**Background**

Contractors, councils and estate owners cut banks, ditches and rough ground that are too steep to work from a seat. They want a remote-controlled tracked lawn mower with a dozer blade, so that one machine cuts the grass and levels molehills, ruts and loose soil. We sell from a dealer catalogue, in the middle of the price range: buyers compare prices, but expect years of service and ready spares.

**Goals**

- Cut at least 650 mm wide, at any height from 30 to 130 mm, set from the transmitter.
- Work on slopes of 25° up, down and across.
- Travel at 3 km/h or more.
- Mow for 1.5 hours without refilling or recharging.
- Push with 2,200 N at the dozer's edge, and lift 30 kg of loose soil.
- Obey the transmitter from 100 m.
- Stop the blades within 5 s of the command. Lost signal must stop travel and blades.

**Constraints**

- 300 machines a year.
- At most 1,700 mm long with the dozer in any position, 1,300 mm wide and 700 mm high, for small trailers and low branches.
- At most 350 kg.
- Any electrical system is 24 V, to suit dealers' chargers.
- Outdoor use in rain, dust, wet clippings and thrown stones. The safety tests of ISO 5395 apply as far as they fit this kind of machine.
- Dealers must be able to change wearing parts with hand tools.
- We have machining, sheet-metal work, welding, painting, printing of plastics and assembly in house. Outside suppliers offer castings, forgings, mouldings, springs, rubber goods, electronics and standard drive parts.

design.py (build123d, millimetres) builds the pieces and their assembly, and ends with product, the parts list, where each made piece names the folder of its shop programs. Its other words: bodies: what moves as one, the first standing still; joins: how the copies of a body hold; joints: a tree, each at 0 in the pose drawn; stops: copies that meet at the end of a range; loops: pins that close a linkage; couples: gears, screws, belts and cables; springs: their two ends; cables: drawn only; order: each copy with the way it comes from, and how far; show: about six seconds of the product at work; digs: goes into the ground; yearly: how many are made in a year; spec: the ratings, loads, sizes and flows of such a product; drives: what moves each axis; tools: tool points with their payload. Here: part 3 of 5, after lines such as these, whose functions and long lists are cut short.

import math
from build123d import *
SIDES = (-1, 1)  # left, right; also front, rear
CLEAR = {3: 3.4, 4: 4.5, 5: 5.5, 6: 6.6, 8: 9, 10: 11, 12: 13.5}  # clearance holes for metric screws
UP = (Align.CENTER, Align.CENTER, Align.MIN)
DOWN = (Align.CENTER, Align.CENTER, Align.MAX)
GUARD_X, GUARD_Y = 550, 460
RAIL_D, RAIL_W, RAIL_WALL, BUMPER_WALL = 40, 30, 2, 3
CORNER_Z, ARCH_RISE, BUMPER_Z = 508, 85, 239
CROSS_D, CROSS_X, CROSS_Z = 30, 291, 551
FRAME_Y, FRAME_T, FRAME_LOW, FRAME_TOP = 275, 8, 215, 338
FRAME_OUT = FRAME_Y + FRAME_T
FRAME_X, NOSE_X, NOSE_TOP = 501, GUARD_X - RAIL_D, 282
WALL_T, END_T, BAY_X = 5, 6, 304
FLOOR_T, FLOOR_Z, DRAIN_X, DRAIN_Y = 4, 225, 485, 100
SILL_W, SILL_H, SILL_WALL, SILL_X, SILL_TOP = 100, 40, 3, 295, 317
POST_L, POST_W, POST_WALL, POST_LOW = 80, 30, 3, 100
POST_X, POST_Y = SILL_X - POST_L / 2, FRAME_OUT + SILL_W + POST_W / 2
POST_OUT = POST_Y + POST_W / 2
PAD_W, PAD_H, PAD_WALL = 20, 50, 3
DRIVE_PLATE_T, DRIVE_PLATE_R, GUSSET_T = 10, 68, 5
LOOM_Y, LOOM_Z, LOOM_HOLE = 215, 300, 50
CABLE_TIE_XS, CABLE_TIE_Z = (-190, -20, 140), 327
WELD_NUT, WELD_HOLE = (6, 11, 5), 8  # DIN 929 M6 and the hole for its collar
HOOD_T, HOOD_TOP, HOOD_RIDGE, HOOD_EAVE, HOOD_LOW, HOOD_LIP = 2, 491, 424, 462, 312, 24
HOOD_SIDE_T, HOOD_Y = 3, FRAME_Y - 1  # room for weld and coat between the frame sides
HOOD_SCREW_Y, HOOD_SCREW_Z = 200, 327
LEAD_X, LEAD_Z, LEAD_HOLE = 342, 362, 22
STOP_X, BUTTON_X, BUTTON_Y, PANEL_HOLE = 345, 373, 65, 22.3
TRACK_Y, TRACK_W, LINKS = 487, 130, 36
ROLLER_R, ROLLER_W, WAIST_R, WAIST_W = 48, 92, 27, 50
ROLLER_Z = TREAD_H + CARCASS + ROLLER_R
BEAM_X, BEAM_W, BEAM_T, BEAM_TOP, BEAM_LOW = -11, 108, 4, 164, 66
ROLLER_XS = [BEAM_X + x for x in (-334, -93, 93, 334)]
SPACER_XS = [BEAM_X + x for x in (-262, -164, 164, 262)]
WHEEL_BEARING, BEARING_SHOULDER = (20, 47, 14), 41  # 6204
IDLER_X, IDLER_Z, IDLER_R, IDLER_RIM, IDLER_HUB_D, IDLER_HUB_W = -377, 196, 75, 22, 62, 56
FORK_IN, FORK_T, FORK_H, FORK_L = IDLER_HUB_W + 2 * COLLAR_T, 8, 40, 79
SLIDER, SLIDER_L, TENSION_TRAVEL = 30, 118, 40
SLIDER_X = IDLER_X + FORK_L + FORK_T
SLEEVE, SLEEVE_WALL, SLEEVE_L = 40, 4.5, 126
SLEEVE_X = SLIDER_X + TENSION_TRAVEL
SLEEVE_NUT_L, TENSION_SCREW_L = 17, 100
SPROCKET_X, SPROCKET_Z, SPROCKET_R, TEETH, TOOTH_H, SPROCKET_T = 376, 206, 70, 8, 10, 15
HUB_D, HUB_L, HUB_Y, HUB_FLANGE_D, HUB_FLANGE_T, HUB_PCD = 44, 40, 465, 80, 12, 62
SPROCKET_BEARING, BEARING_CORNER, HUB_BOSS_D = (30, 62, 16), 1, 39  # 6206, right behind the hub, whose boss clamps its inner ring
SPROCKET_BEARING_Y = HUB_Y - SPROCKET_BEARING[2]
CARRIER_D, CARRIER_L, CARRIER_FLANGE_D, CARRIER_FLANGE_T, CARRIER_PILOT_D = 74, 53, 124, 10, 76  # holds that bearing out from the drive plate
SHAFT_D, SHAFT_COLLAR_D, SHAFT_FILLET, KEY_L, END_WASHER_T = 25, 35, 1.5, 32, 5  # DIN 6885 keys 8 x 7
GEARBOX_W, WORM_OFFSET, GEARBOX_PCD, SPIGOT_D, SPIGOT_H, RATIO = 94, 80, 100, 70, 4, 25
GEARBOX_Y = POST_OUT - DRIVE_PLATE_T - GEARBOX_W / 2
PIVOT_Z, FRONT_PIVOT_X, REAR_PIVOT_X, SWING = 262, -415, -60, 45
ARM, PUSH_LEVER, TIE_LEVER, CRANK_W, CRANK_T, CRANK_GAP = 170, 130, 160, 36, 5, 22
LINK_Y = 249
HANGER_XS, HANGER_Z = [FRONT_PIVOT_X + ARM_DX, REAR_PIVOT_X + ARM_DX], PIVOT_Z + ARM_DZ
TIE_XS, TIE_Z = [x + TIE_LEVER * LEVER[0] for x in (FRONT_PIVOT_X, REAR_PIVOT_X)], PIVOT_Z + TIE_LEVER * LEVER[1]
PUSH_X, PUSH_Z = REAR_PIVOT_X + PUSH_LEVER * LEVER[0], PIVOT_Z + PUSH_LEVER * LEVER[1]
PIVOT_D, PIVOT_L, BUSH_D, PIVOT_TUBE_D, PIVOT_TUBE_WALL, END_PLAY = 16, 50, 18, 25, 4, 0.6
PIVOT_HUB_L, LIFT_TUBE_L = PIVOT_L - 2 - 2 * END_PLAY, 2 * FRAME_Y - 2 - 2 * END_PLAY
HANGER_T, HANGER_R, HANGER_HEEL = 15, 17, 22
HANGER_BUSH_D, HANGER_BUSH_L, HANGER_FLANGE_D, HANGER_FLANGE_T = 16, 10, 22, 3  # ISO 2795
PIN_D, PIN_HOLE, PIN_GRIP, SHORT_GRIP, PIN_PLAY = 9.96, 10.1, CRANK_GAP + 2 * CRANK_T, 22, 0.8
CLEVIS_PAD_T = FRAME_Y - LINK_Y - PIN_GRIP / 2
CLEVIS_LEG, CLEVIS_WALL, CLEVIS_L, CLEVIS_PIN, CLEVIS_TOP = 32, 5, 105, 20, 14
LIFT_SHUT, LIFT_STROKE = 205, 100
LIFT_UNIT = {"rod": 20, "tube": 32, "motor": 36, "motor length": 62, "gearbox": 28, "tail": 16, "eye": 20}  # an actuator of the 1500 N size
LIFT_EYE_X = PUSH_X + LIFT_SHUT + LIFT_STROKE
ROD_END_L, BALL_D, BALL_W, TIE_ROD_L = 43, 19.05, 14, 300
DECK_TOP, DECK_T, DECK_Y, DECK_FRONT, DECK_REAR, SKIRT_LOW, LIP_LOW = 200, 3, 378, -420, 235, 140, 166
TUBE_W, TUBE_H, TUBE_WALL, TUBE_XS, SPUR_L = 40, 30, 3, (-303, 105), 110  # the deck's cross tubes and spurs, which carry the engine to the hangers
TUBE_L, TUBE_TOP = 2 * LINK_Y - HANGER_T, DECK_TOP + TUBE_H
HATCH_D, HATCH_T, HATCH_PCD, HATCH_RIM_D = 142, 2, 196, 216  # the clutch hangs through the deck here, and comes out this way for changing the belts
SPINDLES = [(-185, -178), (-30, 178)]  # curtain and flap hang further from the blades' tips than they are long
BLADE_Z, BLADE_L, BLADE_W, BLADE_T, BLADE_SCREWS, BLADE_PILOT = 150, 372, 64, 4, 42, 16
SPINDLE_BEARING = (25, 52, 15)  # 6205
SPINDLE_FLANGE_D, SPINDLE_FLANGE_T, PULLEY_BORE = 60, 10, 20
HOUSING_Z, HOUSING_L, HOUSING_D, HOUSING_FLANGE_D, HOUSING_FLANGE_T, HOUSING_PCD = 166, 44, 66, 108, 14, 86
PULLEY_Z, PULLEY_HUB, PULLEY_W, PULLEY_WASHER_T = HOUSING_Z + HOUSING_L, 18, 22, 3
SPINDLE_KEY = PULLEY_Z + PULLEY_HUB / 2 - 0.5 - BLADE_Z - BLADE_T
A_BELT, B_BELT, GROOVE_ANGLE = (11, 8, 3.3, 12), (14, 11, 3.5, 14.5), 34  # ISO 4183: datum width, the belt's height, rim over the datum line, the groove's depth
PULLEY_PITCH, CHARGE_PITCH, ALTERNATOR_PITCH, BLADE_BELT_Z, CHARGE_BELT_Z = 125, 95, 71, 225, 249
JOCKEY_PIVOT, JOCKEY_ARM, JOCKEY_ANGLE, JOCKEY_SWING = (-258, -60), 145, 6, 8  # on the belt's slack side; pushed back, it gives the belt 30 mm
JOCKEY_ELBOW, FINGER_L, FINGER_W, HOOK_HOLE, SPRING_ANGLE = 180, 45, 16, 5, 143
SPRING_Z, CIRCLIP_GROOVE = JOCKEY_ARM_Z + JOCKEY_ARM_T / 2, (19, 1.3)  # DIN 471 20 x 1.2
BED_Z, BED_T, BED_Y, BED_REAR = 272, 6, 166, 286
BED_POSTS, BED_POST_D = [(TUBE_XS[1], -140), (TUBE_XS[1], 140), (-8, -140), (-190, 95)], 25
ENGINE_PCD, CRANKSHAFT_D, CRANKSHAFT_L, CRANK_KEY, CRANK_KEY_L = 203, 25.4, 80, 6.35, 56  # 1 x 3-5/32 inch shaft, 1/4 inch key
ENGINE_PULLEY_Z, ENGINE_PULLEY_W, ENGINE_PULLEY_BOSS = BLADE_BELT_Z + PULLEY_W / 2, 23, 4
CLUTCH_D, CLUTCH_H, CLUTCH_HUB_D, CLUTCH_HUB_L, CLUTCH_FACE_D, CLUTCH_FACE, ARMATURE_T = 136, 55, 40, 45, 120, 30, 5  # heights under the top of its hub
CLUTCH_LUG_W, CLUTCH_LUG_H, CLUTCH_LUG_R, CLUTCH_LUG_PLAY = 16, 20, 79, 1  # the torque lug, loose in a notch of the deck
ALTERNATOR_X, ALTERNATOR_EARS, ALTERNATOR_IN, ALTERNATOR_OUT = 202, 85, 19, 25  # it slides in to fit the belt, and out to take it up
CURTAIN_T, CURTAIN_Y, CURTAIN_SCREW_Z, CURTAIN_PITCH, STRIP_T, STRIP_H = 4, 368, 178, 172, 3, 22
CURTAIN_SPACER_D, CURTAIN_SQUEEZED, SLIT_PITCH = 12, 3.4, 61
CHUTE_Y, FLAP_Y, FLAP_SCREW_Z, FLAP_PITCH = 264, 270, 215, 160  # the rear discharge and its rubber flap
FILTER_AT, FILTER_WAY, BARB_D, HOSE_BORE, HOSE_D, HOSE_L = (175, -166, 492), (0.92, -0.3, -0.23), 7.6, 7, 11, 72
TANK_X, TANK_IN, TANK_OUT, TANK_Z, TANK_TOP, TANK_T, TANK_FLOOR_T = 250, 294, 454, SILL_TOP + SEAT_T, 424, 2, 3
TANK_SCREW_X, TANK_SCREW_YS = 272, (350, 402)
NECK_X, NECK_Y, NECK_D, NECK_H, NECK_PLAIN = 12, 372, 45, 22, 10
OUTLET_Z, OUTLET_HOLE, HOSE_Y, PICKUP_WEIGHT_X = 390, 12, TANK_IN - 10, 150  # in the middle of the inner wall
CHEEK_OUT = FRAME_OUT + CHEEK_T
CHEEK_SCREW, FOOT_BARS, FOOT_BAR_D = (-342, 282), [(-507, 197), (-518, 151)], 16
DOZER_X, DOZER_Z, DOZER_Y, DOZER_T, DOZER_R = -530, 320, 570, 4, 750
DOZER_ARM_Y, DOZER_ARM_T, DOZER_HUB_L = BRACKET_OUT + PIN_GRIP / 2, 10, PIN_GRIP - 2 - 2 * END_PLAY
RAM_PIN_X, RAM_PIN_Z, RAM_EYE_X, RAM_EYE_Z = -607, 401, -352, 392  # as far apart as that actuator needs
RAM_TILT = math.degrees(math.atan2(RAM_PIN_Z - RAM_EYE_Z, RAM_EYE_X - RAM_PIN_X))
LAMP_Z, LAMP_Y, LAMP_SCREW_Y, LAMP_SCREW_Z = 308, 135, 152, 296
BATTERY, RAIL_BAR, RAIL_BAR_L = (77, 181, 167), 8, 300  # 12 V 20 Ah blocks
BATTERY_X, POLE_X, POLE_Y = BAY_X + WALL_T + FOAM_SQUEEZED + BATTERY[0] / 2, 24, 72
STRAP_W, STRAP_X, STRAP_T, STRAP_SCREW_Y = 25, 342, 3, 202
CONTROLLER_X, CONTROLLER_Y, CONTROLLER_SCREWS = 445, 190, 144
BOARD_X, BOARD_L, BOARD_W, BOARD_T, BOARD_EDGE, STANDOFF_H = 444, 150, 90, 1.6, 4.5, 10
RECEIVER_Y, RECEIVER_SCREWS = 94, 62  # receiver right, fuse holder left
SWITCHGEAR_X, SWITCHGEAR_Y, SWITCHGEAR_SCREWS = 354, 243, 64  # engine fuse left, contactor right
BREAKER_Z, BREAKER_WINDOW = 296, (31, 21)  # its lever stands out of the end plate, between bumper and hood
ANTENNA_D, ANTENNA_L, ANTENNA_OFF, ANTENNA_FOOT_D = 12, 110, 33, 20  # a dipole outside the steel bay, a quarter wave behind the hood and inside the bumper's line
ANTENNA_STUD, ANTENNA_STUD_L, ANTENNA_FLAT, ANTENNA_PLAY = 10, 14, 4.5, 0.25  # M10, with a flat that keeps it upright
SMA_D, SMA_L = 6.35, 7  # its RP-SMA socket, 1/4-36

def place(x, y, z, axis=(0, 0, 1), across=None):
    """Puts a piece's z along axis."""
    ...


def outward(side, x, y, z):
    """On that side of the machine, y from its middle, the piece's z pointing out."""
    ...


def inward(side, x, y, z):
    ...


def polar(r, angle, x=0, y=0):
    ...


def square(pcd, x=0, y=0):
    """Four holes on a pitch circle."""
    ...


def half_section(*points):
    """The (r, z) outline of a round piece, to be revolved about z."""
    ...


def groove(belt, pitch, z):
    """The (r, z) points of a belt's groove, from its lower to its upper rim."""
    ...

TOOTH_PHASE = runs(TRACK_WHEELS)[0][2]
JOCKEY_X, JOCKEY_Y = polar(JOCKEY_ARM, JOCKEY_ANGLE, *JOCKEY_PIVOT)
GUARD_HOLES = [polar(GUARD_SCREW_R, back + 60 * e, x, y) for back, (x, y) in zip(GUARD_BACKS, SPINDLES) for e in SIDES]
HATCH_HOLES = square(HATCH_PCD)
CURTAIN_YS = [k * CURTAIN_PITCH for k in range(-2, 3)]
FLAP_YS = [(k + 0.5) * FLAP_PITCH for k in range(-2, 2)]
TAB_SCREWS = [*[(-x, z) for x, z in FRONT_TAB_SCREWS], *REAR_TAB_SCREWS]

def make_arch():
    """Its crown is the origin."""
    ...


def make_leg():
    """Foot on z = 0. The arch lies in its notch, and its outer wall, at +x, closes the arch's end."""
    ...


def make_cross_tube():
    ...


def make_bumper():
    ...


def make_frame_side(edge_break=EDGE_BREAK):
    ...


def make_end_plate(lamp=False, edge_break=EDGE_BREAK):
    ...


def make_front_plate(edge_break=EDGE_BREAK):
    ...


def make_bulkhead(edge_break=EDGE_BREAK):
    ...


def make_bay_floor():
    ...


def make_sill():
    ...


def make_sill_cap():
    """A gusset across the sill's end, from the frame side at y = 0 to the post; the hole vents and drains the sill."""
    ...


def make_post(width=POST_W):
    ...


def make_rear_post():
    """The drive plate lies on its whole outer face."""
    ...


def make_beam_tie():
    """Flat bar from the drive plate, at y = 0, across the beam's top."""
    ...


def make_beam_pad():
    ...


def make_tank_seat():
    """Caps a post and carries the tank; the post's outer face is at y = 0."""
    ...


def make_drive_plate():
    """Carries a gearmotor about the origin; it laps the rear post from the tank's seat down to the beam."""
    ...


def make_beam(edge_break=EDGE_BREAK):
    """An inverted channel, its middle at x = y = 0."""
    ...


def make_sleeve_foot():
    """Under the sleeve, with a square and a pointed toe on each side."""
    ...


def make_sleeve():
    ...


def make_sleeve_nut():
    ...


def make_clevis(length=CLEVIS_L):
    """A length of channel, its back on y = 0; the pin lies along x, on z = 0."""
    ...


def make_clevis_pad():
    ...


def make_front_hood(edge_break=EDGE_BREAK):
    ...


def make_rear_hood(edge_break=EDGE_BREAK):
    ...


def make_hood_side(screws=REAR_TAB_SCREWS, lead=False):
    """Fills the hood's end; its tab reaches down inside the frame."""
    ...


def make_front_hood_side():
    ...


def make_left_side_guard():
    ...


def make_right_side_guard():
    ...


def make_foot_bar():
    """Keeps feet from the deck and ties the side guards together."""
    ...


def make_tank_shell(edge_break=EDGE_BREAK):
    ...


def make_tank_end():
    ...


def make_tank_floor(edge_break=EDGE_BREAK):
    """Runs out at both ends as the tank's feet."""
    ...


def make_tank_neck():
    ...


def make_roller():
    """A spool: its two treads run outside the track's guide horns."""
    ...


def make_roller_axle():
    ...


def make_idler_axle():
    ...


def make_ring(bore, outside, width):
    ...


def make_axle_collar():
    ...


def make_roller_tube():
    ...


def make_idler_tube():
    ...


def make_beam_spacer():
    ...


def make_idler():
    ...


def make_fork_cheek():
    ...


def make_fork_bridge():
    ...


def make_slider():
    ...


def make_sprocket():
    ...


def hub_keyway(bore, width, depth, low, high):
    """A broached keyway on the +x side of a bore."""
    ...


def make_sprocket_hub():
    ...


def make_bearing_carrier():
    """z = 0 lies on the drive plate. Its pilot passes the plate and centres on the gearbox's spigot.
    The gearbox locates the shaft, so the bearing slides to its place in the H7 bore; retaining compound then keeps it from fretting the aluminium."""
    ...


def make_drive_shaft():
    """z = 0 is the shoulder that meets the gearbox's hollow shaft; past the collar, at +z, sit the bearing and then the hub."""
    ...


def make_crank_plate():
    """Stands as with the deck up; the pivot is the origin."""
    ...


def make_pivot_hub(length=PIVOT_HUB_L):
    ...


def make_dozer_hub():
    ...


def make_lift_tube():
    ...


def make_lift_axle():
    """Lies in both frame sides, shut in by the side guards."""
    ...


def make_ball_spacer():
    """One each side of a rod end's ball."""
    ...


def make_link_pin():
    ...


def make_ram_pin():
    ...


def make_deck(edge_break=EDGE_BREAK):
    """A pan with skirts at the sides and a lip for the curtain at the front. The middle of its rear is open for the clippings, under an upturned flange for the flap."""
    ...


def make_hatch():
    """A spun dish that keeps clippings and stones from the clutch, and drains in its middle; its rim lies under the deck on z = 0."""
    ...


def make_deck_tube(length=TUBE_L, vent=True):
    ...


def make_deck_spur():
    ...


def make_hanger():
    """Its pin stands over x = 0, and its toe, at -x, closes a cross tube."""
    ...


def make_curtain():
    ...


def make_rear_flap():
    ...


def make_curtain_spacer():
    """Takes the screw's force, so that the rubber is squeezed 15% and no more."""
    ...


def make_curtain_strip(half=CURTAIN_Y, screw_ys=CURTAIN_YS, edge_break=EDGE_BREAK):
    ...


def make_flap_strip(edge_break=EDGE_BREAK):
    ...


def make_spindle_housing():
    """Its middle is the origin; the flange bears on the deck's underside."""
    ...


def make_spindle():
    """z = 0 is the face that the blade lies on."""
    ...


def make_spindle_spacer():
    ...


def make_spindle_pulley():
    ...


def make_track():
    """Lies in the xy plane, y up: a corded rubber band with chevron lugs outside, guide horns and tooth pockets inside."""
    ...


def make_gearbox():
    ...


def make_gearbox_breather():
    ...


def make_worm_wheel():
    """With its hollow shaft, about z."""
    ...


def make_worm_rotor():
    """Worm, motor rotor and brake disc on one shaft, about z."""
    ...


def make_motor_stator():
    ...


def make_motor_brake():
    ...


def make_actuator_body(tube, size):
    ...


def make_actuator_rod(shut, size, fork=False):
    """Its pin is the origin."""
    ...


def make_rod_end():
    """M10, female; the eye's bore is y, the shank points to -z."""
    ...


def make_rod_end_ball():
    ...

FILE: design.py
def make_alternator():
    """Stands on its two ears, shaft down."""
    with BuildPart() as body:
        Cylinder(62, 135, align=UP)
        fillet(body.edges().sort_by(Axis.Z)[-1], 14)
        with BuildSketch():
            SlotCenterToCenter(2 * ALTERNATOR_EARS, 26, rotation=90)
        extrude(amount=14)
        with Locations((0, 0, 30), (0, 0, 100)):
            with PolarLocations(62, 16, 11):
                Box(10, 8, 24, mode=Mode.SUBTRACT)  # air slots
        with Locations((0, 28, 135)):
            Cylinder(5, 12, align=UP)  # B+ stud
        Cylinder(8.53, 118, align=UP, mode=Mode.SUBTRACT)
        with Locations((0, 0, 35)):
            Cylinder(44, 60, align=UP, mode=Mode.SUBTRACT)
        with GridLocations(0, 2 * ALTERNATOR_EARS, 1, 2):
            Cylinder(8 / 2, 14, align=UP, mode=Mode.SUBTRACT)  # M8
    return body.part


def make_alternator_rotor():
    belt, rim = CHARGE_BELT_Z - BED_Z, ALTERNATOR_PITCH / 2 + A_BELT[2]
    with BuildPart() as rotor:
        revolve(half_section((0, belt - 9), (rim, belt - 9), *groove(A_BELT, ALTERNATOR_PITCH, belt), (rim, belt + 9), (8.5, belt + 9), (8.5, 35.2), (43.5, 35.2), (43.5, 94.8), (8.5, 94.8), (8.5, 117), (0, 117)))
    return rotor.part


# ---------------------------------------------------------------- bought: blade clutch, pulley up and engaged; z = 0 is the top of its hub

def make_clutch_rotor():
    """Keyed to the crankshaft; its hub carries the bearings of the pulley and of the field."""
    bore, hub, face = CRANKSHAFT_D / 2, CLUTCH_HUB_D / 2, CLUTCH_FACE_D / 2
    with BuildPart() as rotor:
        revolve(half_section((bore + 0.5, 0), (hub, 0), (hub, -CLUTCH_FACE), (face, -CLUTCH_FACE), (face, 6 - CLUTCH_H), (face - 5, 6 - CLUTCH_H), (face - 5, -CLUTCH_FACE - 5), (hub, -CLUTCH_FACE - 5),
                             (hub, -CLUTCH_HUB_L), (bore, -CLUTCH_HUB_L), (bore, -0.5)))
        add(hub_keyway(CRANKSHAFT_D, CRANK_KEY, 3, -CLUTCH_HUB_L, 0), mode=Mode.SUBTRACT)
    return rotor.part


def make_clutch_pulley():
    """With the armature on its leaf springs: the coil pulls it down on the rotor, and without current the springs lift it against the brake."""
    rim, bore, face, neck, belt = PULLEY_PITCH / 2 + B_BELT[2], CLUTCH_HUB_D / 2 + 0.03, CLUTCH_FACE_D / 2, CLUTCH_HUB_D, BLADE_BELT_Z - ENGINE_PULLEY_Z
    back, low, high = ARMATURE_T - CLUTCH_FACE, belt + 1 - PULLEY_W / 2, belt - 1 + PULLEY_W / 2
    with BuildPart() as pulley:
        revolve(half_section((bore, 0.5 - CLUTCH_FACE), (neck, 0.5 - CLUTCH_FACE), (neck, -CLUTCH_FACE), (face, -CLUTCH_FACE), (face, back), (neck, back), (neck, low), (rim, low),
                             *groove(B_BELT, PULLEY_PITCH, belt), (rim, high), (bore, high)))
    return pulley.part


def make_clutch_field():
    """The coil, and a cover whose lip is the brake; the torque lug at -y holds the socket for its lead."""
    outside, bore, coil, well = CLUTCH_D / 2, CLUTCH_HUB_D / 2 + 0.03, CLUTCH_FACE_D / 2 - 5.5, CLUTCH_HUB_D / 2 + 4
    back, lip = 3 - CLUTCH_H, ARMATURE_T - CLUTCH_FACE + 0.4
    with BuildPart() as field:
        revolve(half_section((well, -CLUTCH_H), (outside - 2, -CLUTCH_H), (outside, 2 - CLUTCH_H), (outside, lip + 2), (coil - 3, lip + 2), (coil - 3, lip), (outside - 3, lip), (outside - 3, back),
                             (coil, back), (coil, -CLUTCH_FACE - 5.5), (bore, -CLUTCH_FACE - 5.5), (bore, -CLUTCH_HUB_L), (well, -CLUTCH_HUB_L)))
        with Locations((0, 0, -CLUTCH_FACE)):
            with PolarLocations(outside, 4, 45):
                Box(12, 44, 10, mode=Mode.SUBTRACT)  # air slots
        with Locations((0, 2 - outside, lip + 2)):
            Box(CLUTCH_LUG_W, CLUTCH_LUG_R + 2 - outside, CLUTCH_LUG_H, align=(Align.CENTER, Align.MAX, Align.MAX))
        chamfer(field.edges().filter_by(Axis.Y).group_by(Axis.Z)[0], 2)  # leads the lug into its notch
    return field.part


# ---------------------------------------------------------------- bought: electrics and fittings

def make_battery():
    with BuildPart() as battery:
        Box(*BATTERY, align=UP)
        fillet(battery.edges().filter_by(lambda e: e.center().Z > 1), 3)
        with Locations(*[(POLE_X, e * POLE_Y, BATTERY[2]) for e in SIDES]):
            Box(12, 12, 10, align=UP)  # terminals
    return battery.part


def make_flanged_box(length, width, height, screws, thread):
    """A potted unit with a fixing ear at each end, along x."""
    with BuildPart() as unit:
        Box(length, width, height, align=UP)
        fillet(unit.edges().filter_by(Axis.Z), 3)
        Box(screws + 3 * thread, min(width - 8, 40), 3, align=UP)
        with GridLocations(screws, 0, 2, 1):
            Hole(CLEAR[thread] / 2)
    return unit.part


def make_controller():
    with BuildPart() as controller:
        add(make_flanged_box(128, 86, 52, CONTROLLER_SCREWS, 4))
        with Locations((0, 22, 52)):
            with GridLocations(0, 7, 1, 6):
                Box(128, 4, 24, mode=Mode.SUBTRACT)  # fins
        with Locations((0, -25, 52)):
            with GridLocations(22, 0, 5, 1):
                Cylinder(6, 6, align=UP)  # battery and phase studs
    return controller.part


def make_breaker():
    """Lies behind a panel on z = 0, with its lever through it."""
    with BuildPart() as breaker:
        add(make_flanged_box(50, 44, 36, SWITCHGEAR_SCREWS, 4))
        with Locations((0, 0, 36)):
            with GridLocations(28, 0, 2, 1):
                Cylinder(5, 8, align=UP)
        with BuildSketch():
            RectangleRounded(BREAKER_WINDOW[0] - 1, BREAKER_WINDOW[1] - 1, 2)
        extrude(amount=-END_T - 1)
        Box(24, 6, END_T + 6, align=DOWN)  # lever
    return breaker.part


def make_antenna():
    """Its sealed foot lies on a panel at z = 0, and its rod rises along y. The receiver's lead screws onto the socket at the stud's end."""
    stud, foot, neck, socket = ANTENNA_STUD / 2, ANTENNA_FOOT_D / 2, ANTENNA_D / 2 - 1, SMA_D / 2
    with BuildPart() as antenna:
        with Locations(place(0, -ANTENNA_D / 2 - 2, ANTENNA_OFF, (0, 1, 0))):
            Cylinder(ANTENNA_D / 2, ANTENNA_L, align=UP)
        fillet(antenna.edges().filter_by(GeomType.CIRCLE), 2)
        revolve(half_section((0, -ANTENNA_STUD_L - SMA_L), (socket, -ANTENNA_STUD_L - SMA_L), (socket, -ANTENNA_STUD_L), (stud - 1, -ANTENNA_STUD_L), (stud, 1 - ANTENNA_STUD_L), (stud, 0),
                             (foot, 0), (foot, 6), (neck, 14), (neck, ANTENNA_OFF), (0, ANTENNA_OFF)))
        with Locations((0, ANTENNA_FLAT, 0)):
            Box(ANTENNA_STUD, ANTENNA_STUD, ANTENNA_STUD_L, align=(Align.CENTER, Align.MIN, Align.MAX), mode=Mode.SUBTRACT)
    return antenna.part


def make_engine_fuse():
    with BuildPart() as holder:
        add(make_flanged_box(50, 40, 26, SWITCHGEAR_SCREWS, 4))
        with Locations((0, 0, 26)):
            with GridLocations(0, 26, 1, 2):
                Cylinder(4, 8, align=UP)
    return holder.part


def make_relay_can(d, height, screws, thread):
    """A solenoid switch: coil can, bracket, and two studs on its cap."""
    with BuildPart() as can:
        Cylinder(d / 2, height, align=UP)
        with BuildSketch():
            SlotCenterToCenter(screws, 16)
        extrude(amount=3)
        with GridLocations(screws, 0, 2, 1):
            Hole(CLEAR[thread] / 2)
        with Locations((0, 0, height)):
            with GridLocations(0, d / 2, 1, 2):
                Cylinder(4, 10, align=UP)
    return can.part


def make_panel_switch(head):
    """22 mm panel switch: the head's (r, z) outline over the panel, the threaded body under it."""
    with BuildPart() as switch:
        revolve(half_section((0, -40), (10, -40), (10, -14), (11, -14), (11, 0), *head))
    return switch.part


def make_stop_button():
    return make_panel_switch([(14.5, 0), (14.5, 10), (9, 11), (9, 20), (15, 20), (15, 28), (12, 33), (6, 36), (0, 36)])


def make_button_bezel():
    return make_panel_switch([(32, 0), (31, 2.5), (17, 3.5), (16, 3.5), (16, 1), (0, 1)])

def make_button_cap():
    with BuildPart() as cap:
        revolve(half_section((0, 1), (16, 1), (16, 4), (12, 5.5), (0, 6)))
    return cap.part


def make_lamp():
    """LED bar; its feet lie on x = 0 and it shines to -x."""
    with BuildPart() as lamp:
        with Locations((-52, 0, LAMP_Z)):
            Box(44, 2 * LAMP_Y, 44)
        fillet(lamp.edges().filter_by(Axis.Y), 6)
        with Locations((-74, 0, LAMP_Z)):
            Box(6, 2 * LAMP_Y - 16, 30, mode=Mode.SUBTRACT)  # lens
        with Locations(*[(0, s * (LAMP_Y + 1.5), LAMP_SCREW_Z) for s in SIDES]):
            Box(58, 3, 22, align=(Align.MAX, Align.CENTER, Align.CENTER))
        with Locations(*[(0, s * (LAMP_Y + 14), LAMP_SCREW_Z) for s in SIDES]):
            Box(3, 28, 22, align=(Align.MAX, Align.CENTER, Align.CENTER))
        with Locations(*[place(0, s * LAMP_SCREW_Y, LAMP_SCREW_Z, (1, 0, 0)) for s in SIDES]):
            Cylinder(CLEAR[6] / 2, 8, mode=Mode.SUBTRACT)
    return lamp.part


def make_fuel_cap():
    """z = 0 is its seat on the neck."""
    with BuildPart() as cap:
        with Locations((0, 0, -14)):
            Cylinder(34, 24, align=UP)
        fillet(cap.edges().sort_by(Axis.Z)[-1], 6)
        with PolarLocations(37, 12):
            Cylinder(5, 40, mode=Mode.SUBTRACT)
        Cylinder(NECK_D / 2, 14, align=DOWN, mode=Mode.SUBTRACT)  # M45 x 2
        with Locations((0, 0, 10)):
            Cylinder(8, 3, align=UP)  # vent
    return cap.part


def make_pickup():
    """An elbow in a rubber bush, which its hole squeezes by a sixth; the barb at -z takes the line inside the tank."""
    with BuildPart() as pickup:
        revolve(half_section((0, -20), (3.5, -20), (3.5, -6), (7.4, -4), (7.4, -TANK_T), (6.4, -TANK_T), (6.4, 0), (9, 0), (9, 3), (5, 3), (5, 15), (0, 15)))
        with Locations(place(0, 0, TANK_IN - HOSE_Y, (1, 0, 0))):
            Cylinder(BARB_D / 2, 18, align=UP)
            Cylinder(2.5, 18, align=UP, mode=Mode.SUBTRACT)
        with Locations((0, 0, 13)):
            Cylinder(2.6, 40, align=DOWN, mode=Mode.SUBTRACT)
    return pickup.part


def make_pickup_weight():
    """A weighted strainer on a limp line: it slides to the tank's low end with the petrol."""
    with BuildPart() as weight:
        revolve(half_section((0, -8), (3, -8), (3, 0), (7, 0), (9, 3), (9, 21), (6, 24), (0, 24)))
    return weight.part


def make_cable_tie():
    """Through a hole of the frame side and over the leads on its edge."""
    low, high = CABLE_TIE_Z + 2.2, FRAME_TOP + 11
    with BuildPart() as tie:
        with BuildSketch(Plane.YZ.shift_origin((0, 0, (low + high) / 2))):
            RectangleRounded(FRAME_T + 2.4, high - low + 2.4, 1.2)
            Rectangle(FRAME_T, high - low, mode=Mode.SUBTRACT)
        extrude(amount=2.4, both=True)
        with Locations((0, 0, high + 1)):
            Box(7, 6, 4, align=UP)
    return tie.part


def make_grommet(hole, bore, panel, lip=2.5):
    with BuildPart() as grommet:
        revolve(half_section((bore / 2, 2), (bore / 2, -panel - 2), (hole / 2 + lip, -panel - 2), (hole / 2 + lip, -panel), (hole / 2, -panel), (hole / 2, 0), (hole / 2 + lip, 0), (hole / 2 + lip, 2)))
    return grommet.part


# ---------------------------------------------------------------- bought: standard parts

def make_screw(kind, d, length):
    """ISO 7380 "button", ISO 4762 "cap" or ISO 4017 "hex"."""
    key = {"button": {6: 4, 8: 5, 10: 6}, "cap": {3: 2.5, 4: 3, 6: 5, 8: 6}, "hex": {8: 13, 10: 16, 11.11: 16, 12: 18}}[kind][d]
    with BuildPart() as screw:
        if kind == "hex":
            with BuildSketch():
                RegularPolygon(key / 2, 6, major_radius=False)
            extrude(amount=0.64 * d)
        else:
            if kind == "button":
                revolve(half_section((0, 0), (0.875 * d, 0), (0.875 * d, 0.1 * d), (0.7 * d, 0.34 * d), (0.42 * d, 0.55 * d), (0, 0.55 * d)))
            else:
                Cylinder({3: 5.5, 4: 7, 6: 10, 8: 13}[d] / 2, d, align=UP)
            with BuildSketch(screw.faces().sort_by(Axis.Z)[-1]):
                RegularPolygon(key / 2, 6, major_radius=False)
            extrude(amount=-0.35 * d, mode=Mode.SUBTRACT)
        Cylinder(d / 2, length, align=DOWN)
    return screw.part


def make_nut(d, flats, height):
    with BuildPart() as nut:
        with BuildSketch():
            RegularPolygon(flats / 2, 6, major_radius=False)
            Circle(d / 2, mode=Mode.SUBTRACT)
        extrude(amount=height)
    return nut.part


def make_weld_nut():
    """DIN 929: its collar centres it in the hole."""
    with BuildPart() as nut:
        add(make_nut(*WELD_NUT))
        Cylinder(WELD_HOLE / 2 - 0.05, 0.75, align=DOWN)
        Hole(WELD_NUT[0] / 2)
    return nut.part


def make_shoulder_screw():
    """ISO 7379; the shoulder's end is z = 0."""
    with BuildPart() as screw:
        revolve(half_section((0, -18), (6, -18), (6, -4), (4.8, -4), (4.8, 0), (PIVOT_D / 2 - 0.02, 0), (PIVOT_D / 2 - 0.02, PIVOT_L), (12, PIVOT_L), (12, PIVOT_L + 9), (11, PIVOT_L + 10), (0, PIVOT_L + 10)))
        with BuildSketch(Plane.XY.offset(PIVOT_L + 10)):
            RegularPolygon(4, 6, major_radius=False)
        extrude(amount=-6.6, mode=Mode.SUBTRACT)
    return screw.part


def make_bush():
    bore = PIVOT_D / 2 + 0.03
    with BuildPart() as bush:
        revolve(half_section((bore, -11), (BUSH_D / 2, -11), (BUSH_D / 2, 0), (12, 0), (12, 1), (bore, 1)))
    return bush.part


def make_hanger_bush():
    with BuildPart() as bush:
        Cylinder(HANGER_BUSH_D / 2, HANGER_BUSH_L - HANGER_FLANGE_T, align=DOWN)
        Cylinder(HANGER_FLANGE_D / 2, HANGER_FLANGE_T, align=UP)
        Hole(10 / 2)
        rims = bush.edges().filter_by(GeomType.CIRCLE).group_by(Axis.Z)
        chamfer(rims[0] + rims[-1], 0.4)
    return bush.part


def make_circlip():
    """DIN 471, sprung into its groove; its gap is at -y."""
    inner = CIRCLIP_GROOVE[0] / 2
    with BuildPart() as ring:
        with BuildSketch():
            with Locations((0, 0.5)):
                Circle(inner + 2.1)
            Rectangle(11.6, inner + 4, align=(Align.CENTER, Align.MAX))
            Circle(inner + 4, mode=Mode.INTERSECT)
            Circle(inner, mode=Mode.SUBTRACT)
            Rectangle(3.6, 2 * inner, align=(Align.CENTER, Align.MAX), mode=Mode.SUBTRACT)
            with Locations(*[(e * 3.8, -inner - 1.4) for e in SIDES]):
                Circle(1, mode=Mode.SUBTRACT)
        extrude(amount=-1.2)
    return ring.part


def make_key(width, height, length):
    """DIN 6885 A, along x on z = 0."""
    with BuildPart() as key:
        with BuildSketch():
            SlotOverall(length, width)
        extrude(amount=height)
        chamfer(key.faces().sort_by(Axis.Z)[0].edges() + key.faces().sort_by(Axis.Z)[-1].edges(), 0.3)
    return key.part


def make_clip():
    """DIN 6799 for an 8 mm groove; it opens to +x."""
    with BuildPart() as clip:
        with BuildSketch():
            Circle(8)
            Circle(4, mode=Mode.SUBTRACT)
            Rectangle(9, 7, align=(Align.MIN, Align.CENTER), mode=Mode.SUBTRACT)
        extrude(amount=1)
    return clip.part


def make_standoff():
    with BuildPart() as standoff:
        Cylinder(3.245, STANDOFF_H, align=UP)
        chamfer(standoff.edges().filter_by(GeomType.CIRCLE), 0.44)
        with BuildSketch():
            RegularPolygon(5.5 / 2, 6, major_radius=False, rotation=30)
        extrude(amount=STANDOFF_H, mode=Mode.INTERSECT)
        with Locations((0, 0, STANDOFF_H)):
            Cylinder(3 / 2, 6, align=DOWN, mode=Mode.SUBTRACT)
        Cylinder(1.175, 0.75, align=DOWN)  # undercut
        with Locations((0, 0, -0.75)):
            Cylinder(3 / 2, 5.25, align=DOWN)
        chamfer(standoff.edges().group_by(Axis.Z)[0], 0.3)
    return standoff.part


def make_inner_ring(bearing):
    bore, outside, width = bearing
    return make_ring(bore, bore + 0.32 * (outside - bore), width)


def make_sprocket_inner_ring():
    """Its corners clear the fillet at the shaft's collar."""
    with BuildPart() as ring:
        add(make_inner_ring(SPROCKET_BEARING))
        fillet(ring.edges().filter_by(GeomType.CIRCLE).group_by(SortBy.RADIUS)[0], BEARING_CORNER + 0.2)
    return ring.part


def make_outer_ring(bearing):
    """With the balls and seals."""
    bore, outside, width = bearing
    land = 0.32 * (outside - bore)
    with BuildPart() as ring:
        add(make_ring(bore + land + 0.1, outside, width))
        with Locations((0, 0, 0), (0, 0, width)):
            Cylinder((outside - land) / 2, 0.6, mode=Mode.SUBTRACT)
    return ring.part

# ---------------------------------------------------------------- places that several pieces share

ROLLERS = [outward(s, x, TRACK_Y, ROLLER_Z) for s in SIDES for x in ROLLER_XS]
SPACERS = [outward(s, x, TRACK_Y, ROLLER_Z) for s in SIDES for x in SPACER_XS]
IDLERS = [outward(s, IDLER_X, TRACK_Y, IDLER_Z) for s in SIDES]
JOCKEY = Pos(JOCKEY_X, JOCKEY_Y, BLADE_BELT_Z)
WHEEL_BEARINGS = [wheel * Pos(0, 0, z) for wheels, width in ((ROLLERS, ROLLER_W), (IDLERS, IDLER_HUB_W)) for wheel in wheels for z in (-width / 2, width / 2 - WHEEL_BEARING[2])]
WHEEL_BEARINGS += [JOCKEY * Pos(0, 0, -WHEEL_BEARING[2] / 2)]
SPINDLE_BEARINGS = [Pos(x, y, HOUSING_Z + z) for x, y in SPINDLES for z in (0, HOUSING_L - SPINDLE_BEARING[2])]
ROD_ENDS = [place(x, s * LINK_Y, TIE_Z, (e, 0, 0), (0, 0, 1)) for s in SIDES for e, x in zip(SIDES, TIE_XS)]
FILTER = place(*FILTER_AT, FILTER_WAY)
KEYED = place(0, 0, 0, (1, 0, 0), (0, 0, 1))  # a key's lie on the +x side of a shaft along z
DRIVES = [outward(s, SPROCKET_X, 0, SPROCKET_Z) * Rot(0, 0, -s * TOOTH_PHASE) for s in SIDES]
SPROCKET_BEARINGS = [spot * Pos(0, 0, SPROCKET_BEARING_Y) for spot in DRIVES]
MOTORS = [Pos(SPROCKET_X + WORM_OFFSET, s * GEARBOX_Y, SPROCKET_Z) for s in SIDES]
CRANK_HUBS = [outward(s, REAR_PIVOT_X, FRAME_Y - PIVOT_L / 2, PIVOT_Z) for s in SIDES]
DOZER_HUBS = [outward(s, DOZER_X, DOZER_ARM_Y, DOZER_Z) for s in SIDES]
JOCKEY_SEAT = Pos(*JOCKEY_PIVOT, DECK_TOP + SLEEVE_NUT_L)
JOCKEY_HUB = JOCKEY_SEAT * Pos(0, 0, PIVOT_L / 2)
SPRING_WAY = (*polar(1, SPRING_ANGLE), 0)
RAM_EYES, RAM_HEADS = [[Pos(x, s * DOZER_ARM_Y, z) * Rot(0, RAM_TILT, 0) for s in SIDES] for x, z in ((RAM_EYE_X, RAM_EYE_Z), (RAM_PIN_X, RAM_PIN_Z))]
LIFT_TUBE = outward(-1, FRONT_PIVOT_X, 0, PIVOT_Z)
LINK_PINS = [inward(s, x, LINK_Y - PIN_GRIP / 2, z) for x, z in (*[(x, TIE_Z) for x in TIE_XS], (PUSH_X, PUSH_Z), (LIFT_EYE_X, PUSH_Z), *[(x, HANGER_Z) for x in HANGER_XS]) for s in SIDES]
LINK_PINS += [outward(s, RAM_EYE_X, DOZER_ARM_Y + PIN_GRIP / 2, RAM_EYE_Z) for s in SIDES]
RAM_PINS = [outward(s, RAM_PIN_X, DOZER_ARM_Y + SHORT_GRIP / 2, RAM_PIN_Z) for s in SIDES]
BLADES = [Pos(x, y, 0) * Rot(0, 0, turn) for (x, y), turn in zip(SPINDLES, (0, 90))]
ENGINE = Pos(0, 0, BED_Z)
CLUTCH = Pos(0, 0, ENGINE_PULLEY_Z)
PANEL = [Pos(STOP_X, 0, HOOD_TOP), *[Pos(BUTTON_X, s * BUTTON_Y, HOOD_TOP) for s in SIDES]]
OVER = Rot(180, 0, 0)
WEIGHT_AT = (PICKUP_WEIGHT_X, -NECK_Y, TANK_Z + TANK_FLOOR_T + 9)
TANK_FEET = [Pos(e * TANK_SCREW_X, -y, TANK_Z + TANK_FLOOR_T) for e in SIDES for y in TANK_SCREW_YS]
APRON_SCREWS = [*[place(DECK_FRONT, y, CURTAIN_SCREW_Z, (-1, 0, 0)) for y in CURTAIN_YS], *[place(DECK_REAR, y, FLAP_SCREW_Z, (1, 0, 0)) for y in FLAP_YS]]
DECK_NUTS = [*[Pos(x, y, DECK_TOP - DECK_T) * OVER for x, y in GUARD_HOLES], *[Pos(x, y, DECK_TOP) for x, y in HATCH_HOLES], *[spot * OVER * Pos(0, 0, DECK_T) for spot in APRON_SCREWS]]
BREAKER = place(FRAME_X - END_T, 0, BREAKER_Z, (-1, 0, 0), (0, 1, 0))
ANTENNA = place(FRAME_X, RECEIVER_Y, BREAKER_Z, (1, 0, 0), (0, 1, 0))


def ends(spot, length):
    """Both ends of something along a place's z, each pointing out."""
    return [spot * OVER * Pos(0, 0, length / 2), spot * Pos(0, 0, length / 2)]


def clip_place(pin, grip):
    """In the pin's groove, its mouth down."""
    at = (pin * Pos(0, 0, -grip - PIN_PLAY - 0.55)).position
    return place(at.X, at.Y - 0.5, at.Z, (0, 1, 0), (0, 0, -1))


def spread(shape, places):
    return [spot * shape for spot in places]


if __name__ == "__main__":
    m6 = {length: make_screw("button", 6, length) for length in (8, 10, 12, 16)}
    m8 = {length: make_screw("button", 8, length) for length in (12, 16, 20, 25)}
    m8_washer, m10_screw, weld_nut = make_ring(8.4, 16, 1.6), make_screw("button", 10, 20), make_weld_nut()
    assembly = Compound(children=[
        *spread(make_frame_side(), [Pos(0, s * (FRAME_Y + FRAME_T / 2), 0) for s in SIDES]),  # Frame side
        Pos(END_T / 2 - FRAME_X, 0, 0) * make_front_plate(),  # Front plate-1
        Pos(FRAME_X - END_T / 2, 0, 0) * make_end_plate(),  # End plate-1
        Pos(BAY_X + WALL_T / 2, 0, 0) * make_bulkhead(),  # Bulkhead-1
        Pos(0, 0, FLOOR_Z) * make_bay_floor(),  # Bay floor-1
        *spread(make_sill(), [Pos(0, s * (FRAME_OUT + SILL_W / 2), SILL_TOP - SILL_H / 2) for s in SIDES]),  # Sill
        *spread(make_sill_cap(), [Pos(e * (SILL_X + GUSSET_T / 2), s * FRAME_OUT, 0) * Rot(0, 0, 90 - 90 * s) for s in SIDES for e in SIDES]),  # Sill cap
        *spread(make_post(), [Pos(-POST_X, s * POST_Y, POST_LOW) for s in SIDES]),  # Post
        *spread(make_rear_post(), [Pos(POST_X, s * (POST_Y - DRIVE_PLATE_T / 2), POST_LOW) for s in SIDES]),  # Rear post
        *spread(make_beam_pad(), [Pos(e * POST_X, s * (POST_OUT + PAD_W / 2), POST_LOW) for s in SIDES for e in SIDES]),  # Beam pad
        *spread(make_tank_seat(), [Pos(e * POST_X, s * POST_OUT, SILL_TOP) * Rot(0, 0, 90 + 90 * s) for s in SIDES for e in SIDES]),  # Tank seat
        *spread(make_drive_plate(), [Pos(SPROCKET_X, s * (POST_OUT - DRIVE_PLATE_T / 2), SPROCKET_Z) for s in SIDES]),  # Drive plate
        *spread(make_beam(), [Pos(BEAM_X, s * TRACK_Y, 0) for s in SIDES]),  # Beam
        *spread(make_beam_tie(), [Pos(POST_X, s * POST_OUT, BEAM_TOP) * Rot(0, 0, 90 - 90 * s) for s in SIDES]),  # Beam tie
        *spread(make_sleeve_foot(), [Pos(SLEEVE_X + 2, s * TRACK_Y, BEAM_TOP) for s in SIDES]),  # Sleeve foot
        *spread(make_sleeve(), [place(SLEEVE_X, s * TRACK_Y, IDLER_Z, (1, 0, 0), (0, 1, 0)) for s in SIDES]),  # Sleeve
        *spread(make_sleeve_nut(), [place(SLEEVE_X + SLEEVE_L, s * TRACK_Y, IDLER_Z, (1, 0, 0)) for s in SIDES]),  # Sleeve nut
        *spread(make_clevis_pad(), [Pos(LIFT_EYE_X + 4, s * (FRAME_Y - CLEVIS_PAD_T / 2), FRAME_TOP - 27) for s in SIDES]),  # Clevis pad
        *spread(make_clevis(), [Pos(LIFT_EYE_X + CLEVIS_PIN, s * LINK_Y, PUSH_Z) * Rot(0, 0, 90) for s in SIDES]),  # Lift clevis
        *spread(make_arch(), [Pos(0, s * (GUARD_Y - RAIL_W / 2), CORNER_Z + ARCH_RISE) for s in SIDES]),  # Arch
        *spread(make_leg(), [Pos(e * (GUARD_X - RAIL_D / 2), s * (GUARD_Y - RAIL_W / 2), BUMPER_Z) * Rot(0, 0, 90 - 90 * e) for s in SIDES for e in SIDES]),  # Leg
        *spread(make_cross_tube(), [Pos(e * CROSS_X, 0, CROSS_Z) for e in SIDES]),  # Cross tube
        *spread(make_bumper(), [Pos(e * (GUARD_X - RAIL_D / 2), 0, BUMPER_Z + RAIL_D / 2) for e in SIDES]),  # Bumper
        # hoods, side guards, tank
        Rot(0, 0, 180) * make_front_hood(),  # Front hood-1
        *spread(make_front_hood_side(), [Pos(0, s * (HOOD_Y - HOOD_SIDE_T / 2), 0) * Rot(0, 0, 180) for s in SIDES]),  # Front hood side
        Pos(0, 0, 0) * make_rear_hood(),  # Rear hood-1
        *spread(make_hood_side(), [Pos(0, s * (HOOD_Y - HOOD_SIDE_T / 2), 0) for s in SIDES]),  # Hood side
        *spread(m6[8], [place(e * (FRAME_X + HOOD_T), s * HOOD_SCREW_Y, HOOD_SCREW_Z, (e, 0, 0)) for e in SIDES for s in SIDES]),  # Hood screw
        *spread(m6[16], [outward(s, x, FRAME_OUT, z) for x, z in TAB_SCREWS for s in SIDES]),  # Hood side screw
        *spread(weld_nut, [inward(s, x, HOOD_Y - HOOD_SIDE_T, z) for x, z in TAB_SCREWS for s in SIDES] + [Pos(STRAP_X, s * STRAP_SCREW_Y, FLOOR_Z - FLOOR_T) * OVER for s in SIDES]),  # Weld nut
        *spread(make_grommet(LEAD_HOLE, 10, HOOD_SIDE_T, 1.2), [outward(s, -LEAD_X, HOOD_Y, LEAD_Z) for s in SIDES]),  # Lead grommet
        *spread(make_grommet(LOOM_HOLE, 40, WALL_T), [place(BAY_X, s * LOOM_Y, LOOM_Z, (-1, 0, 0)) for s in SIDES]),  # Bulkhead grommet
        place(-FRAME_X, 0, LAMP_SCREW_Z, (-1, 0, 0)) * make_grommet(LEAD_HOLE, 10, END_T, 1.2),  # Lamp grommet-1
        *spread(make_cable_tie(), [Pos(x, s * (FRAME_Y + FRAME_T / 2), 0) for s in SIDES for x in CABLE_TIE_XS]),  # Cable tie
        Pos(0, -FRAME_OUT, 0) * make_left_side_guard(),  # Left side guard-1
        Pos(0, FRAME_OUT, 0) * make_right_side_guard(),  # Right side guard-1
        *spread(m8[12], [outward(s, CHEEK_SCREW[0], CHEEK_OUT, CHEEK_SCREW[1]) for s in SIDES]),  # Side guard screw
        *spread(make_foot_bar(), [outward(-1, x, 0, z) for x, z in FOOT_BARS]),  # Foot bar
        *spread(m8[16], [outward(s, x, CHEEK_OUT, z) for s in SIDES for x, z in FOOT_BARS]),  # Foot bar screw
        Pos(0, 0, TANK_Z) * make_tank_floor(),  # Tank floor-1
        Pos(0, 0, 0) * make_tank_shell(),  # Tank shell-1
        *spread(make_tank_end(), [Pos(e * (TANK_X - TANK_T / 2 - 1), 0, 0) for e in SIDES]),  # Tank end
        Pos(NECK_X, -NECK_Y, TANK_TOP) * make_tank_neck(),  # Tank neck-1
        Pos(NECK_X, -NECK_Y, TANK_TOP + NECK_H) * make_fuel_cap(),  # Fuel cap-1
        inward(-1, 0, TANK_IN, OUTLET_Z) * make_pickup(),  # Fuel pickup-1
        place(*WEIGHT_AT, (1, 0, 0)) * make_pickup_weight(),  # Pickup weight-1
        *spread(m8_washer, TANK_FEET),  # Tank washer
        *spread(make_ring(8.1, 14.8, 2), [spot * Pos(0, 0, 1.6) for spot in TANK_FEET]),  # Tank lock washer
        *spread(m8[16], [spot * Pos(0, 0, 1.6 + 2) for spot in TANK_FEET]),  # Tank screw
        # running gear
        *spread(make_track(), [outward(-1, 0, -s * TRACK_Y, 0) for s in SIDES]),  # Track
        *spread(make_roller(), ROLLERS),  # Roller
        *spread(make_roller_axle(), ROLLERS),  # Roller axle
        *spread(make_beam_spacer(), SPACERS),  # Beam spacer
        *spread(m10_screw, [end for spot in ROLLERS + SPACERS for end in ends(spot, BEAM_W)]),  # Axle screw
        *spread(make_axle_collar(), [spot * Pos(0, 0, ROLLER_W / 2) for spot in ROLLERS] + [spot * Pos(0, 0, IDLER_HUB_W / 2) for spot in IDLERS]),  # Axle collar
        *spread(make_roller_tube(), [spot * Pos(0, 0, WHEEL_BEARING[2] - ROLLER_W / 2) for spot in ROLLERS]),  # Roller tube
        *spread(make_idler_tube(), [spot * Pos(0, 0, WHEEL_BEARING[2] - IDLER_HUB_W / 2) for spot in IDLERS]),  # Idler tube
        *spread(make_inner_ring(WHEEL_BEARING), WHEEL_BEARINGS),  # Wheel bearing inner
        *spread(make_outer_ring(WHEEL_BEARING), WHEEL_BEARINGS),  # Wheel bearing outer
        *spread(make_idler(), IDLERS),  # Idler
        *spread(make_idler_axle(), IDLERS),  # Idler axle
        *spread(make_ring(13, 24, 2.5), [end for spot in IDLERS for end in ends(spot, FORK_IN + 2 * FORK_T)]),  # Idler washer
        *spread(make_screw("hex", 12, 25), [end for spot in IDLERS for end in ends(spot, FORK_IN + 2 * FORK_T + 5)]),  # Idler screw
        *spread(make_fork_cheek(), [Pos(IDLER_X, s * TRACK_Y + e * (FORK_IN + FORK_T) / 2, IDLER_Z) for s in SIDES for e in SIDES]),  # Fork cheek
        *spread(make_fork_bridge(), [Pos(IDLER_X + FORK_L, s * TRACK_Y, IDLER_Z) for s in SIDES]),  # Fork bridge
        *spread(make_slider(), [place(SLIDER_X, s * TRACK_Y, IDLER_Z, (1, 0, 0), (0, 1, 0)) for s in SIDES]),  # Slider
        *spread(make_screw("hex", 12, TENSION_SCREW_L), [place(SLIDER_X + SLIDER_L + TENSION_SCREW_L, s * TRACK_Y, IDLER_Z, (1, 0, 0)) for s in SIDES]),  # Tension screw
        *spread(make_nut(12, 18, 6), [place(SLEEVE_X + SLEEVE_L + SLEEVE_NUT_L, s * TRACK_Y, IDLER_Z, (1, 0, 0)) for s in SIDES]),  # Tension nut
        # track drives
        *spread(make_gearbox(), [Pos(SPROCKET_X, s * GEARBOX_Y, SPROCKET_Z) for s in SIDES]),  # Gearbox
        *spread(make_gearbox_breather(), [Pos(SPROCKET_X - 30, s * GEARBOX_Y, SPROCKET_Z + 74) for s in SIDES]),  # Gearbox breather
        *spread(make_worm_wheel(), [spot * Pos(0, 0, GEARBOX_Y) for spot in DRIVES]),  # Worm wheel
        *spread(make_worm_rotor(), MOTORS),  # Worm rotor
        *spread(make_motor_stator(), MOTORS),  # Motor stator
        *spread(make_motor_brake(), MOTORS),  # Motor brake
        *spread(make_bearing_carrier(), [outward(s, SPROCKET_X, POST_OUT, SPROCKET_Z) for s in SIDES]),  # Bearing carrier
        *spread(make_screw("cap", 8, 35), [outward(s, x, POST_OUT + CARRIER_FLANGE_T, z) for s in SIDES for x, z in square(GEARBOX_PCD, SPROCKET_X, SPROCKET_Z)]),  # Gearbox screw
        *spread(make_drive_shaft(), [spot * Pos(0, 0, GEARBOX_Y + GEARBOX_W / 2) for spot in DRIVES]),  # Drive shaft
        *spread(make_sprocket_inner_ring(), SPROCKET_BEARINGS),  # Sprocket bearing inner
        *spread(make_outer_ring(SPROCKET_BEARING), SPROCKET_BEARINGS),  # Sprocket bearing outer
        *spread(make_key(8, 7, KEY_L), [spot * Pos(SHAFT_D / 2 - 4, 0, y) * KEYED for spot in DRIVES for y in (GEARBOX_Y, HUB_Y + HUB_L / 2)]),  # Drive key
        *spread(make_sprocket_hub(), [spot * Pos(0, 0, HUB_Y) for spot in DRIVES]),  # Sprocket hub
        *spread(make_sprocket(), [spot * Pos(0, 0, TRACK_Y) for spot in DRIVES]),  # Sprocket
        *spread(m8[25], [spot * Pos(x, y, TRACK_Y + SPROCKET_T / 2) for spot in DRIVES for x, y in square(HUB_PCD)]),  # Sprocket screw
        *spread(make_ring(8.4, 30, END_WASHER_T), [spot * end for spot in DRIVES for end in (Pos(0, 0, GEARBOX_Y - GEARBOX_W / 2) * OVER, Pos(0, 0, HUB_Y + HUB_L))]),  # Shaft washer
        *spread(make_screw("cap", 8, 20), [spot * end * Pos(0, 0, END_WASHER_T) for spot in DRIVES for end in (Pos(0, 0, GEARBOX_Y - GEARBOX_W / 2) * OVER, Pos(0, 0, HUB_Y + HUB_L))]),  # Shaft screw
        # deck lift
        *spread(make_crank_plate(), [Pos(x, s * (LINK_Y + e * (CRANK_GAP + CRANK_T) / 2), PIVOT_Z) for x in (FRONT_PIVOT_X, REAR_PIVOT_X) for s in SIDES for e in SIDES]),  # Crank plate
        LIFT_TUBE * make_lift_tube(),  # Lift tube-1
        LIFT_TUBE * make_lift_axle(),  # Lift axle-1
        *spread(make_pivot_hub(), [*CRANK_HUBS, JOCKEY_HUB]),  # Pivot hub
        *spread(make_dozer_hub(), DOZER_HUBS),  # Dozer hub
        *spread(make_bush(), [end for hubs, length in ((CRANK_HUBS, PIVOT_HUB_L), (DOZER_HUBS, DOZER_HUB_L), ([LIFT_TUBE], LIFT_TUBE_L), ([JOCKEY_HUB], PIVOT_HUB_L)) for spot in hubs for end in ends(spot, length)]),  # Pivot bush
        *spread(make_shoulder_screw(), [inward(s, REAR_PIVOT_X, FRAME_Y, PIVOT_Z) for s in SIDES] + [outward(s, DOZER_X, CHEEK_OUT, DOZER_Z) for s in SIDES] + [JOCKEY_SEAT]),  # Pivot screw
        *spread(make_ring(13, 24, 2.5), [inward(s, DOZER_X, CHEEK_OUT, DOZER_Z) for s in SIDES]),  # Pivot washer
        *spread(make_nut(12, 18, 10.8), [outward(s, REAR_PIVOT_X, FRAME_OUT, PIVOT_Z) for s in SIDES] + [inward(s, DOZER_X, CHEEK_OUT - 2.5, DOZER_Z) for s in SIDES]),  # Pivot nut
        *spread(make_rod_end(), ROD_ENDS),  # Rod end
        *spread(make_rod_end_ball(), ROD_ENDS),  # Rod end ball
        *spread(make_ball_spacer(), [end for s in SIDES for x in TIE_XS for end in ends(outward(s, x, LINK_Y, TIE_Z), BALL_W)]),  # Ball spacer
        *spread(make_nut(10, 16, 5), [place(x - e * ROD_END_L, s * LINK_Y, TIE_Z, (-e, 0, 0)) for s in SIDES for e, x in zip(SIDES, TIE_XS)]),  # Tie nut

        *spread(Solid.make_cylinder(10 / 2, TIE_ROD_L, Plane.XY.offset(-TIE_ROD_L)), [place((sum(TIE_XS) + TIE_ROD_L) / 2, s * LINK_Y, TIE_Z, (1, 0, 0)) for s in SIDES]),  # Tie rod
        *spread(make_actuator_body(LIFT_SHUT - 30, LIFT_UNIT), [Pos(LIFT_EYE_X, s * LINK_Y, PUSH_Z) for s in SIDES]),  # Lift actuator
        *spread(make_actuator_rod(LIFT_SHUT, LIFT_UNIT), [Pos(PUSH_X, s * LINK_Y, PUSH_Z) for s in SIDES]),  # Lift rod
        *spread(make_link_pin(), LINK_PINS),  # Link pin
        *spread(make_ram_pin(), RAM_PINS),  # Ram pin
        *spread(make_clip(), [clip_place(pin, PIN_GRIP) for pin in LINK_PINS] + [clip_place(pin, SHORT_GRIP) for pin in RAM_PINS]),  # Clip
        # deck
        Pos(0, 0, 0) * make_deck(),  # Deck-1
        *spread(make_deck_tube(), [place(x, -TUBE_L / 2, DECK_TOP + TUBE_H / 2, (0, 1, 0), (1, 0, 0)) for x in TUBE_XS]),  # Deck tube
        *spread(make_deck_spur(), [place(x - e * TUBE_W / 2, y, DECK_TOP + TUBE_H / 2, (-e, 0, 0), (0, 1, 0)) for e, x, (_, y) in zip(SIDES, TUBE_XS, BED_POSTS[:1:-1])]),  # Deck spur
        *spread(make_hanger(), [Pos(x, s * LINK_Y, 0) * Rot(0, 0, 90 + 90 * e) for e, x in zip(SIDES, HANGER_XS) for s in SIDES]),  # Hanger
        *spread(make_hanger_bush(), [end for x in HANGER_XS for s in SIDES for end in ends(outward(s, x, LINK_Y, HANGER_Z), HANGER_T)]),  # Hanger bush
        *spread(weld_nut, DECK_NUTS),  # Deck nut
        Pos(0, 0, DECK_TOP - DECK_T) * make_hatch(),  # Hatch-1
        *spread(m6[12], [Pos(x, y, DECK_TOP - DECK_T - HATCH_T) * OVER for x, y in HATCH_HOLES]),  # Hatch screw
        Pos(DECK_FRONT, 0, 0) * make_curtain(),  # Curtain-1
        Pos(DECK_REAR, 0, 0) * Rot(0, 0, 180) * make_rear_flap(),  # Rear flap-1
        *spread(make_curtain_spacer(), APRON_SCREWS),  # Curtain spacer
        Pos(DECK_FRONT - CURTAIN_SQUEEZED, 0, CURTAIN_SCREW_Z) * make_curtain_strip(),  # Curtain strip-1
        Pos(DECK_REAR + CURTAIN_SQUEEZED + STRIP_T, 0, FLAP_SCREW_Z) * make_flap_strip(),  # Flap strip-1
        *spread(m6[16], [spot * Pos(0, 0, CURTAIN_SQUEEZED + STRIP_T) for spot in APRON_SCREWS]),  # Curtain screw
        *spread(make_spindle_housing(), [Pos(x, y, HOUSING_Z + HOUSING_L / 2) for x, y in SPINDLES]),  # Spindle housing
        *spread(m8[16], [Pos(x, y, DECK_TOP) for spot in SPINDLES for x, y in square(HOUSING_PCD, *spot)]),  # Housing screw
        *spread(make_inner_ring(SPINDLE_BEARING), SPINDLE_BEARINGS),  # Spindle bearing inner
        *spread(make_outer_ring(SPINDLE_BEARING), SPINDLE_BEARINGS),  # Spindle bearing outer
        *spread(make_spindle(), [spot * Pos(0, 0, BLADE_Z + BLADE_T) for spot in BLADES]),  # Spindle
        *spread(make_spindle_spacer(), [spot * Pos(0, 0, HOUSING_Z + SPINDLE_BEARING[2]) for spot in BLADES]),  # Spindle spacer
        *spread(make_key(6, 6, 14), [spot * Pos(PULLEY_BORE / 2 - 3.5, 0, BLADE_Z + BLADE_T + SPINDLE_KEY) * KEYED for spot in BLADES]),  # Spindle key
        *spread(make_spindle_pulley(), [spot * Pos(0, 0, PULLEY_Z) for spot in BLADES]),  # Spindle pulley
        *spread(make_ring(8.4, 30, PULLEY_WASHER_T), [spot * Pos(0, 0, PULLEY_Z + PULLEY_HUB) for spot in BLADES]),  # Pulley washer
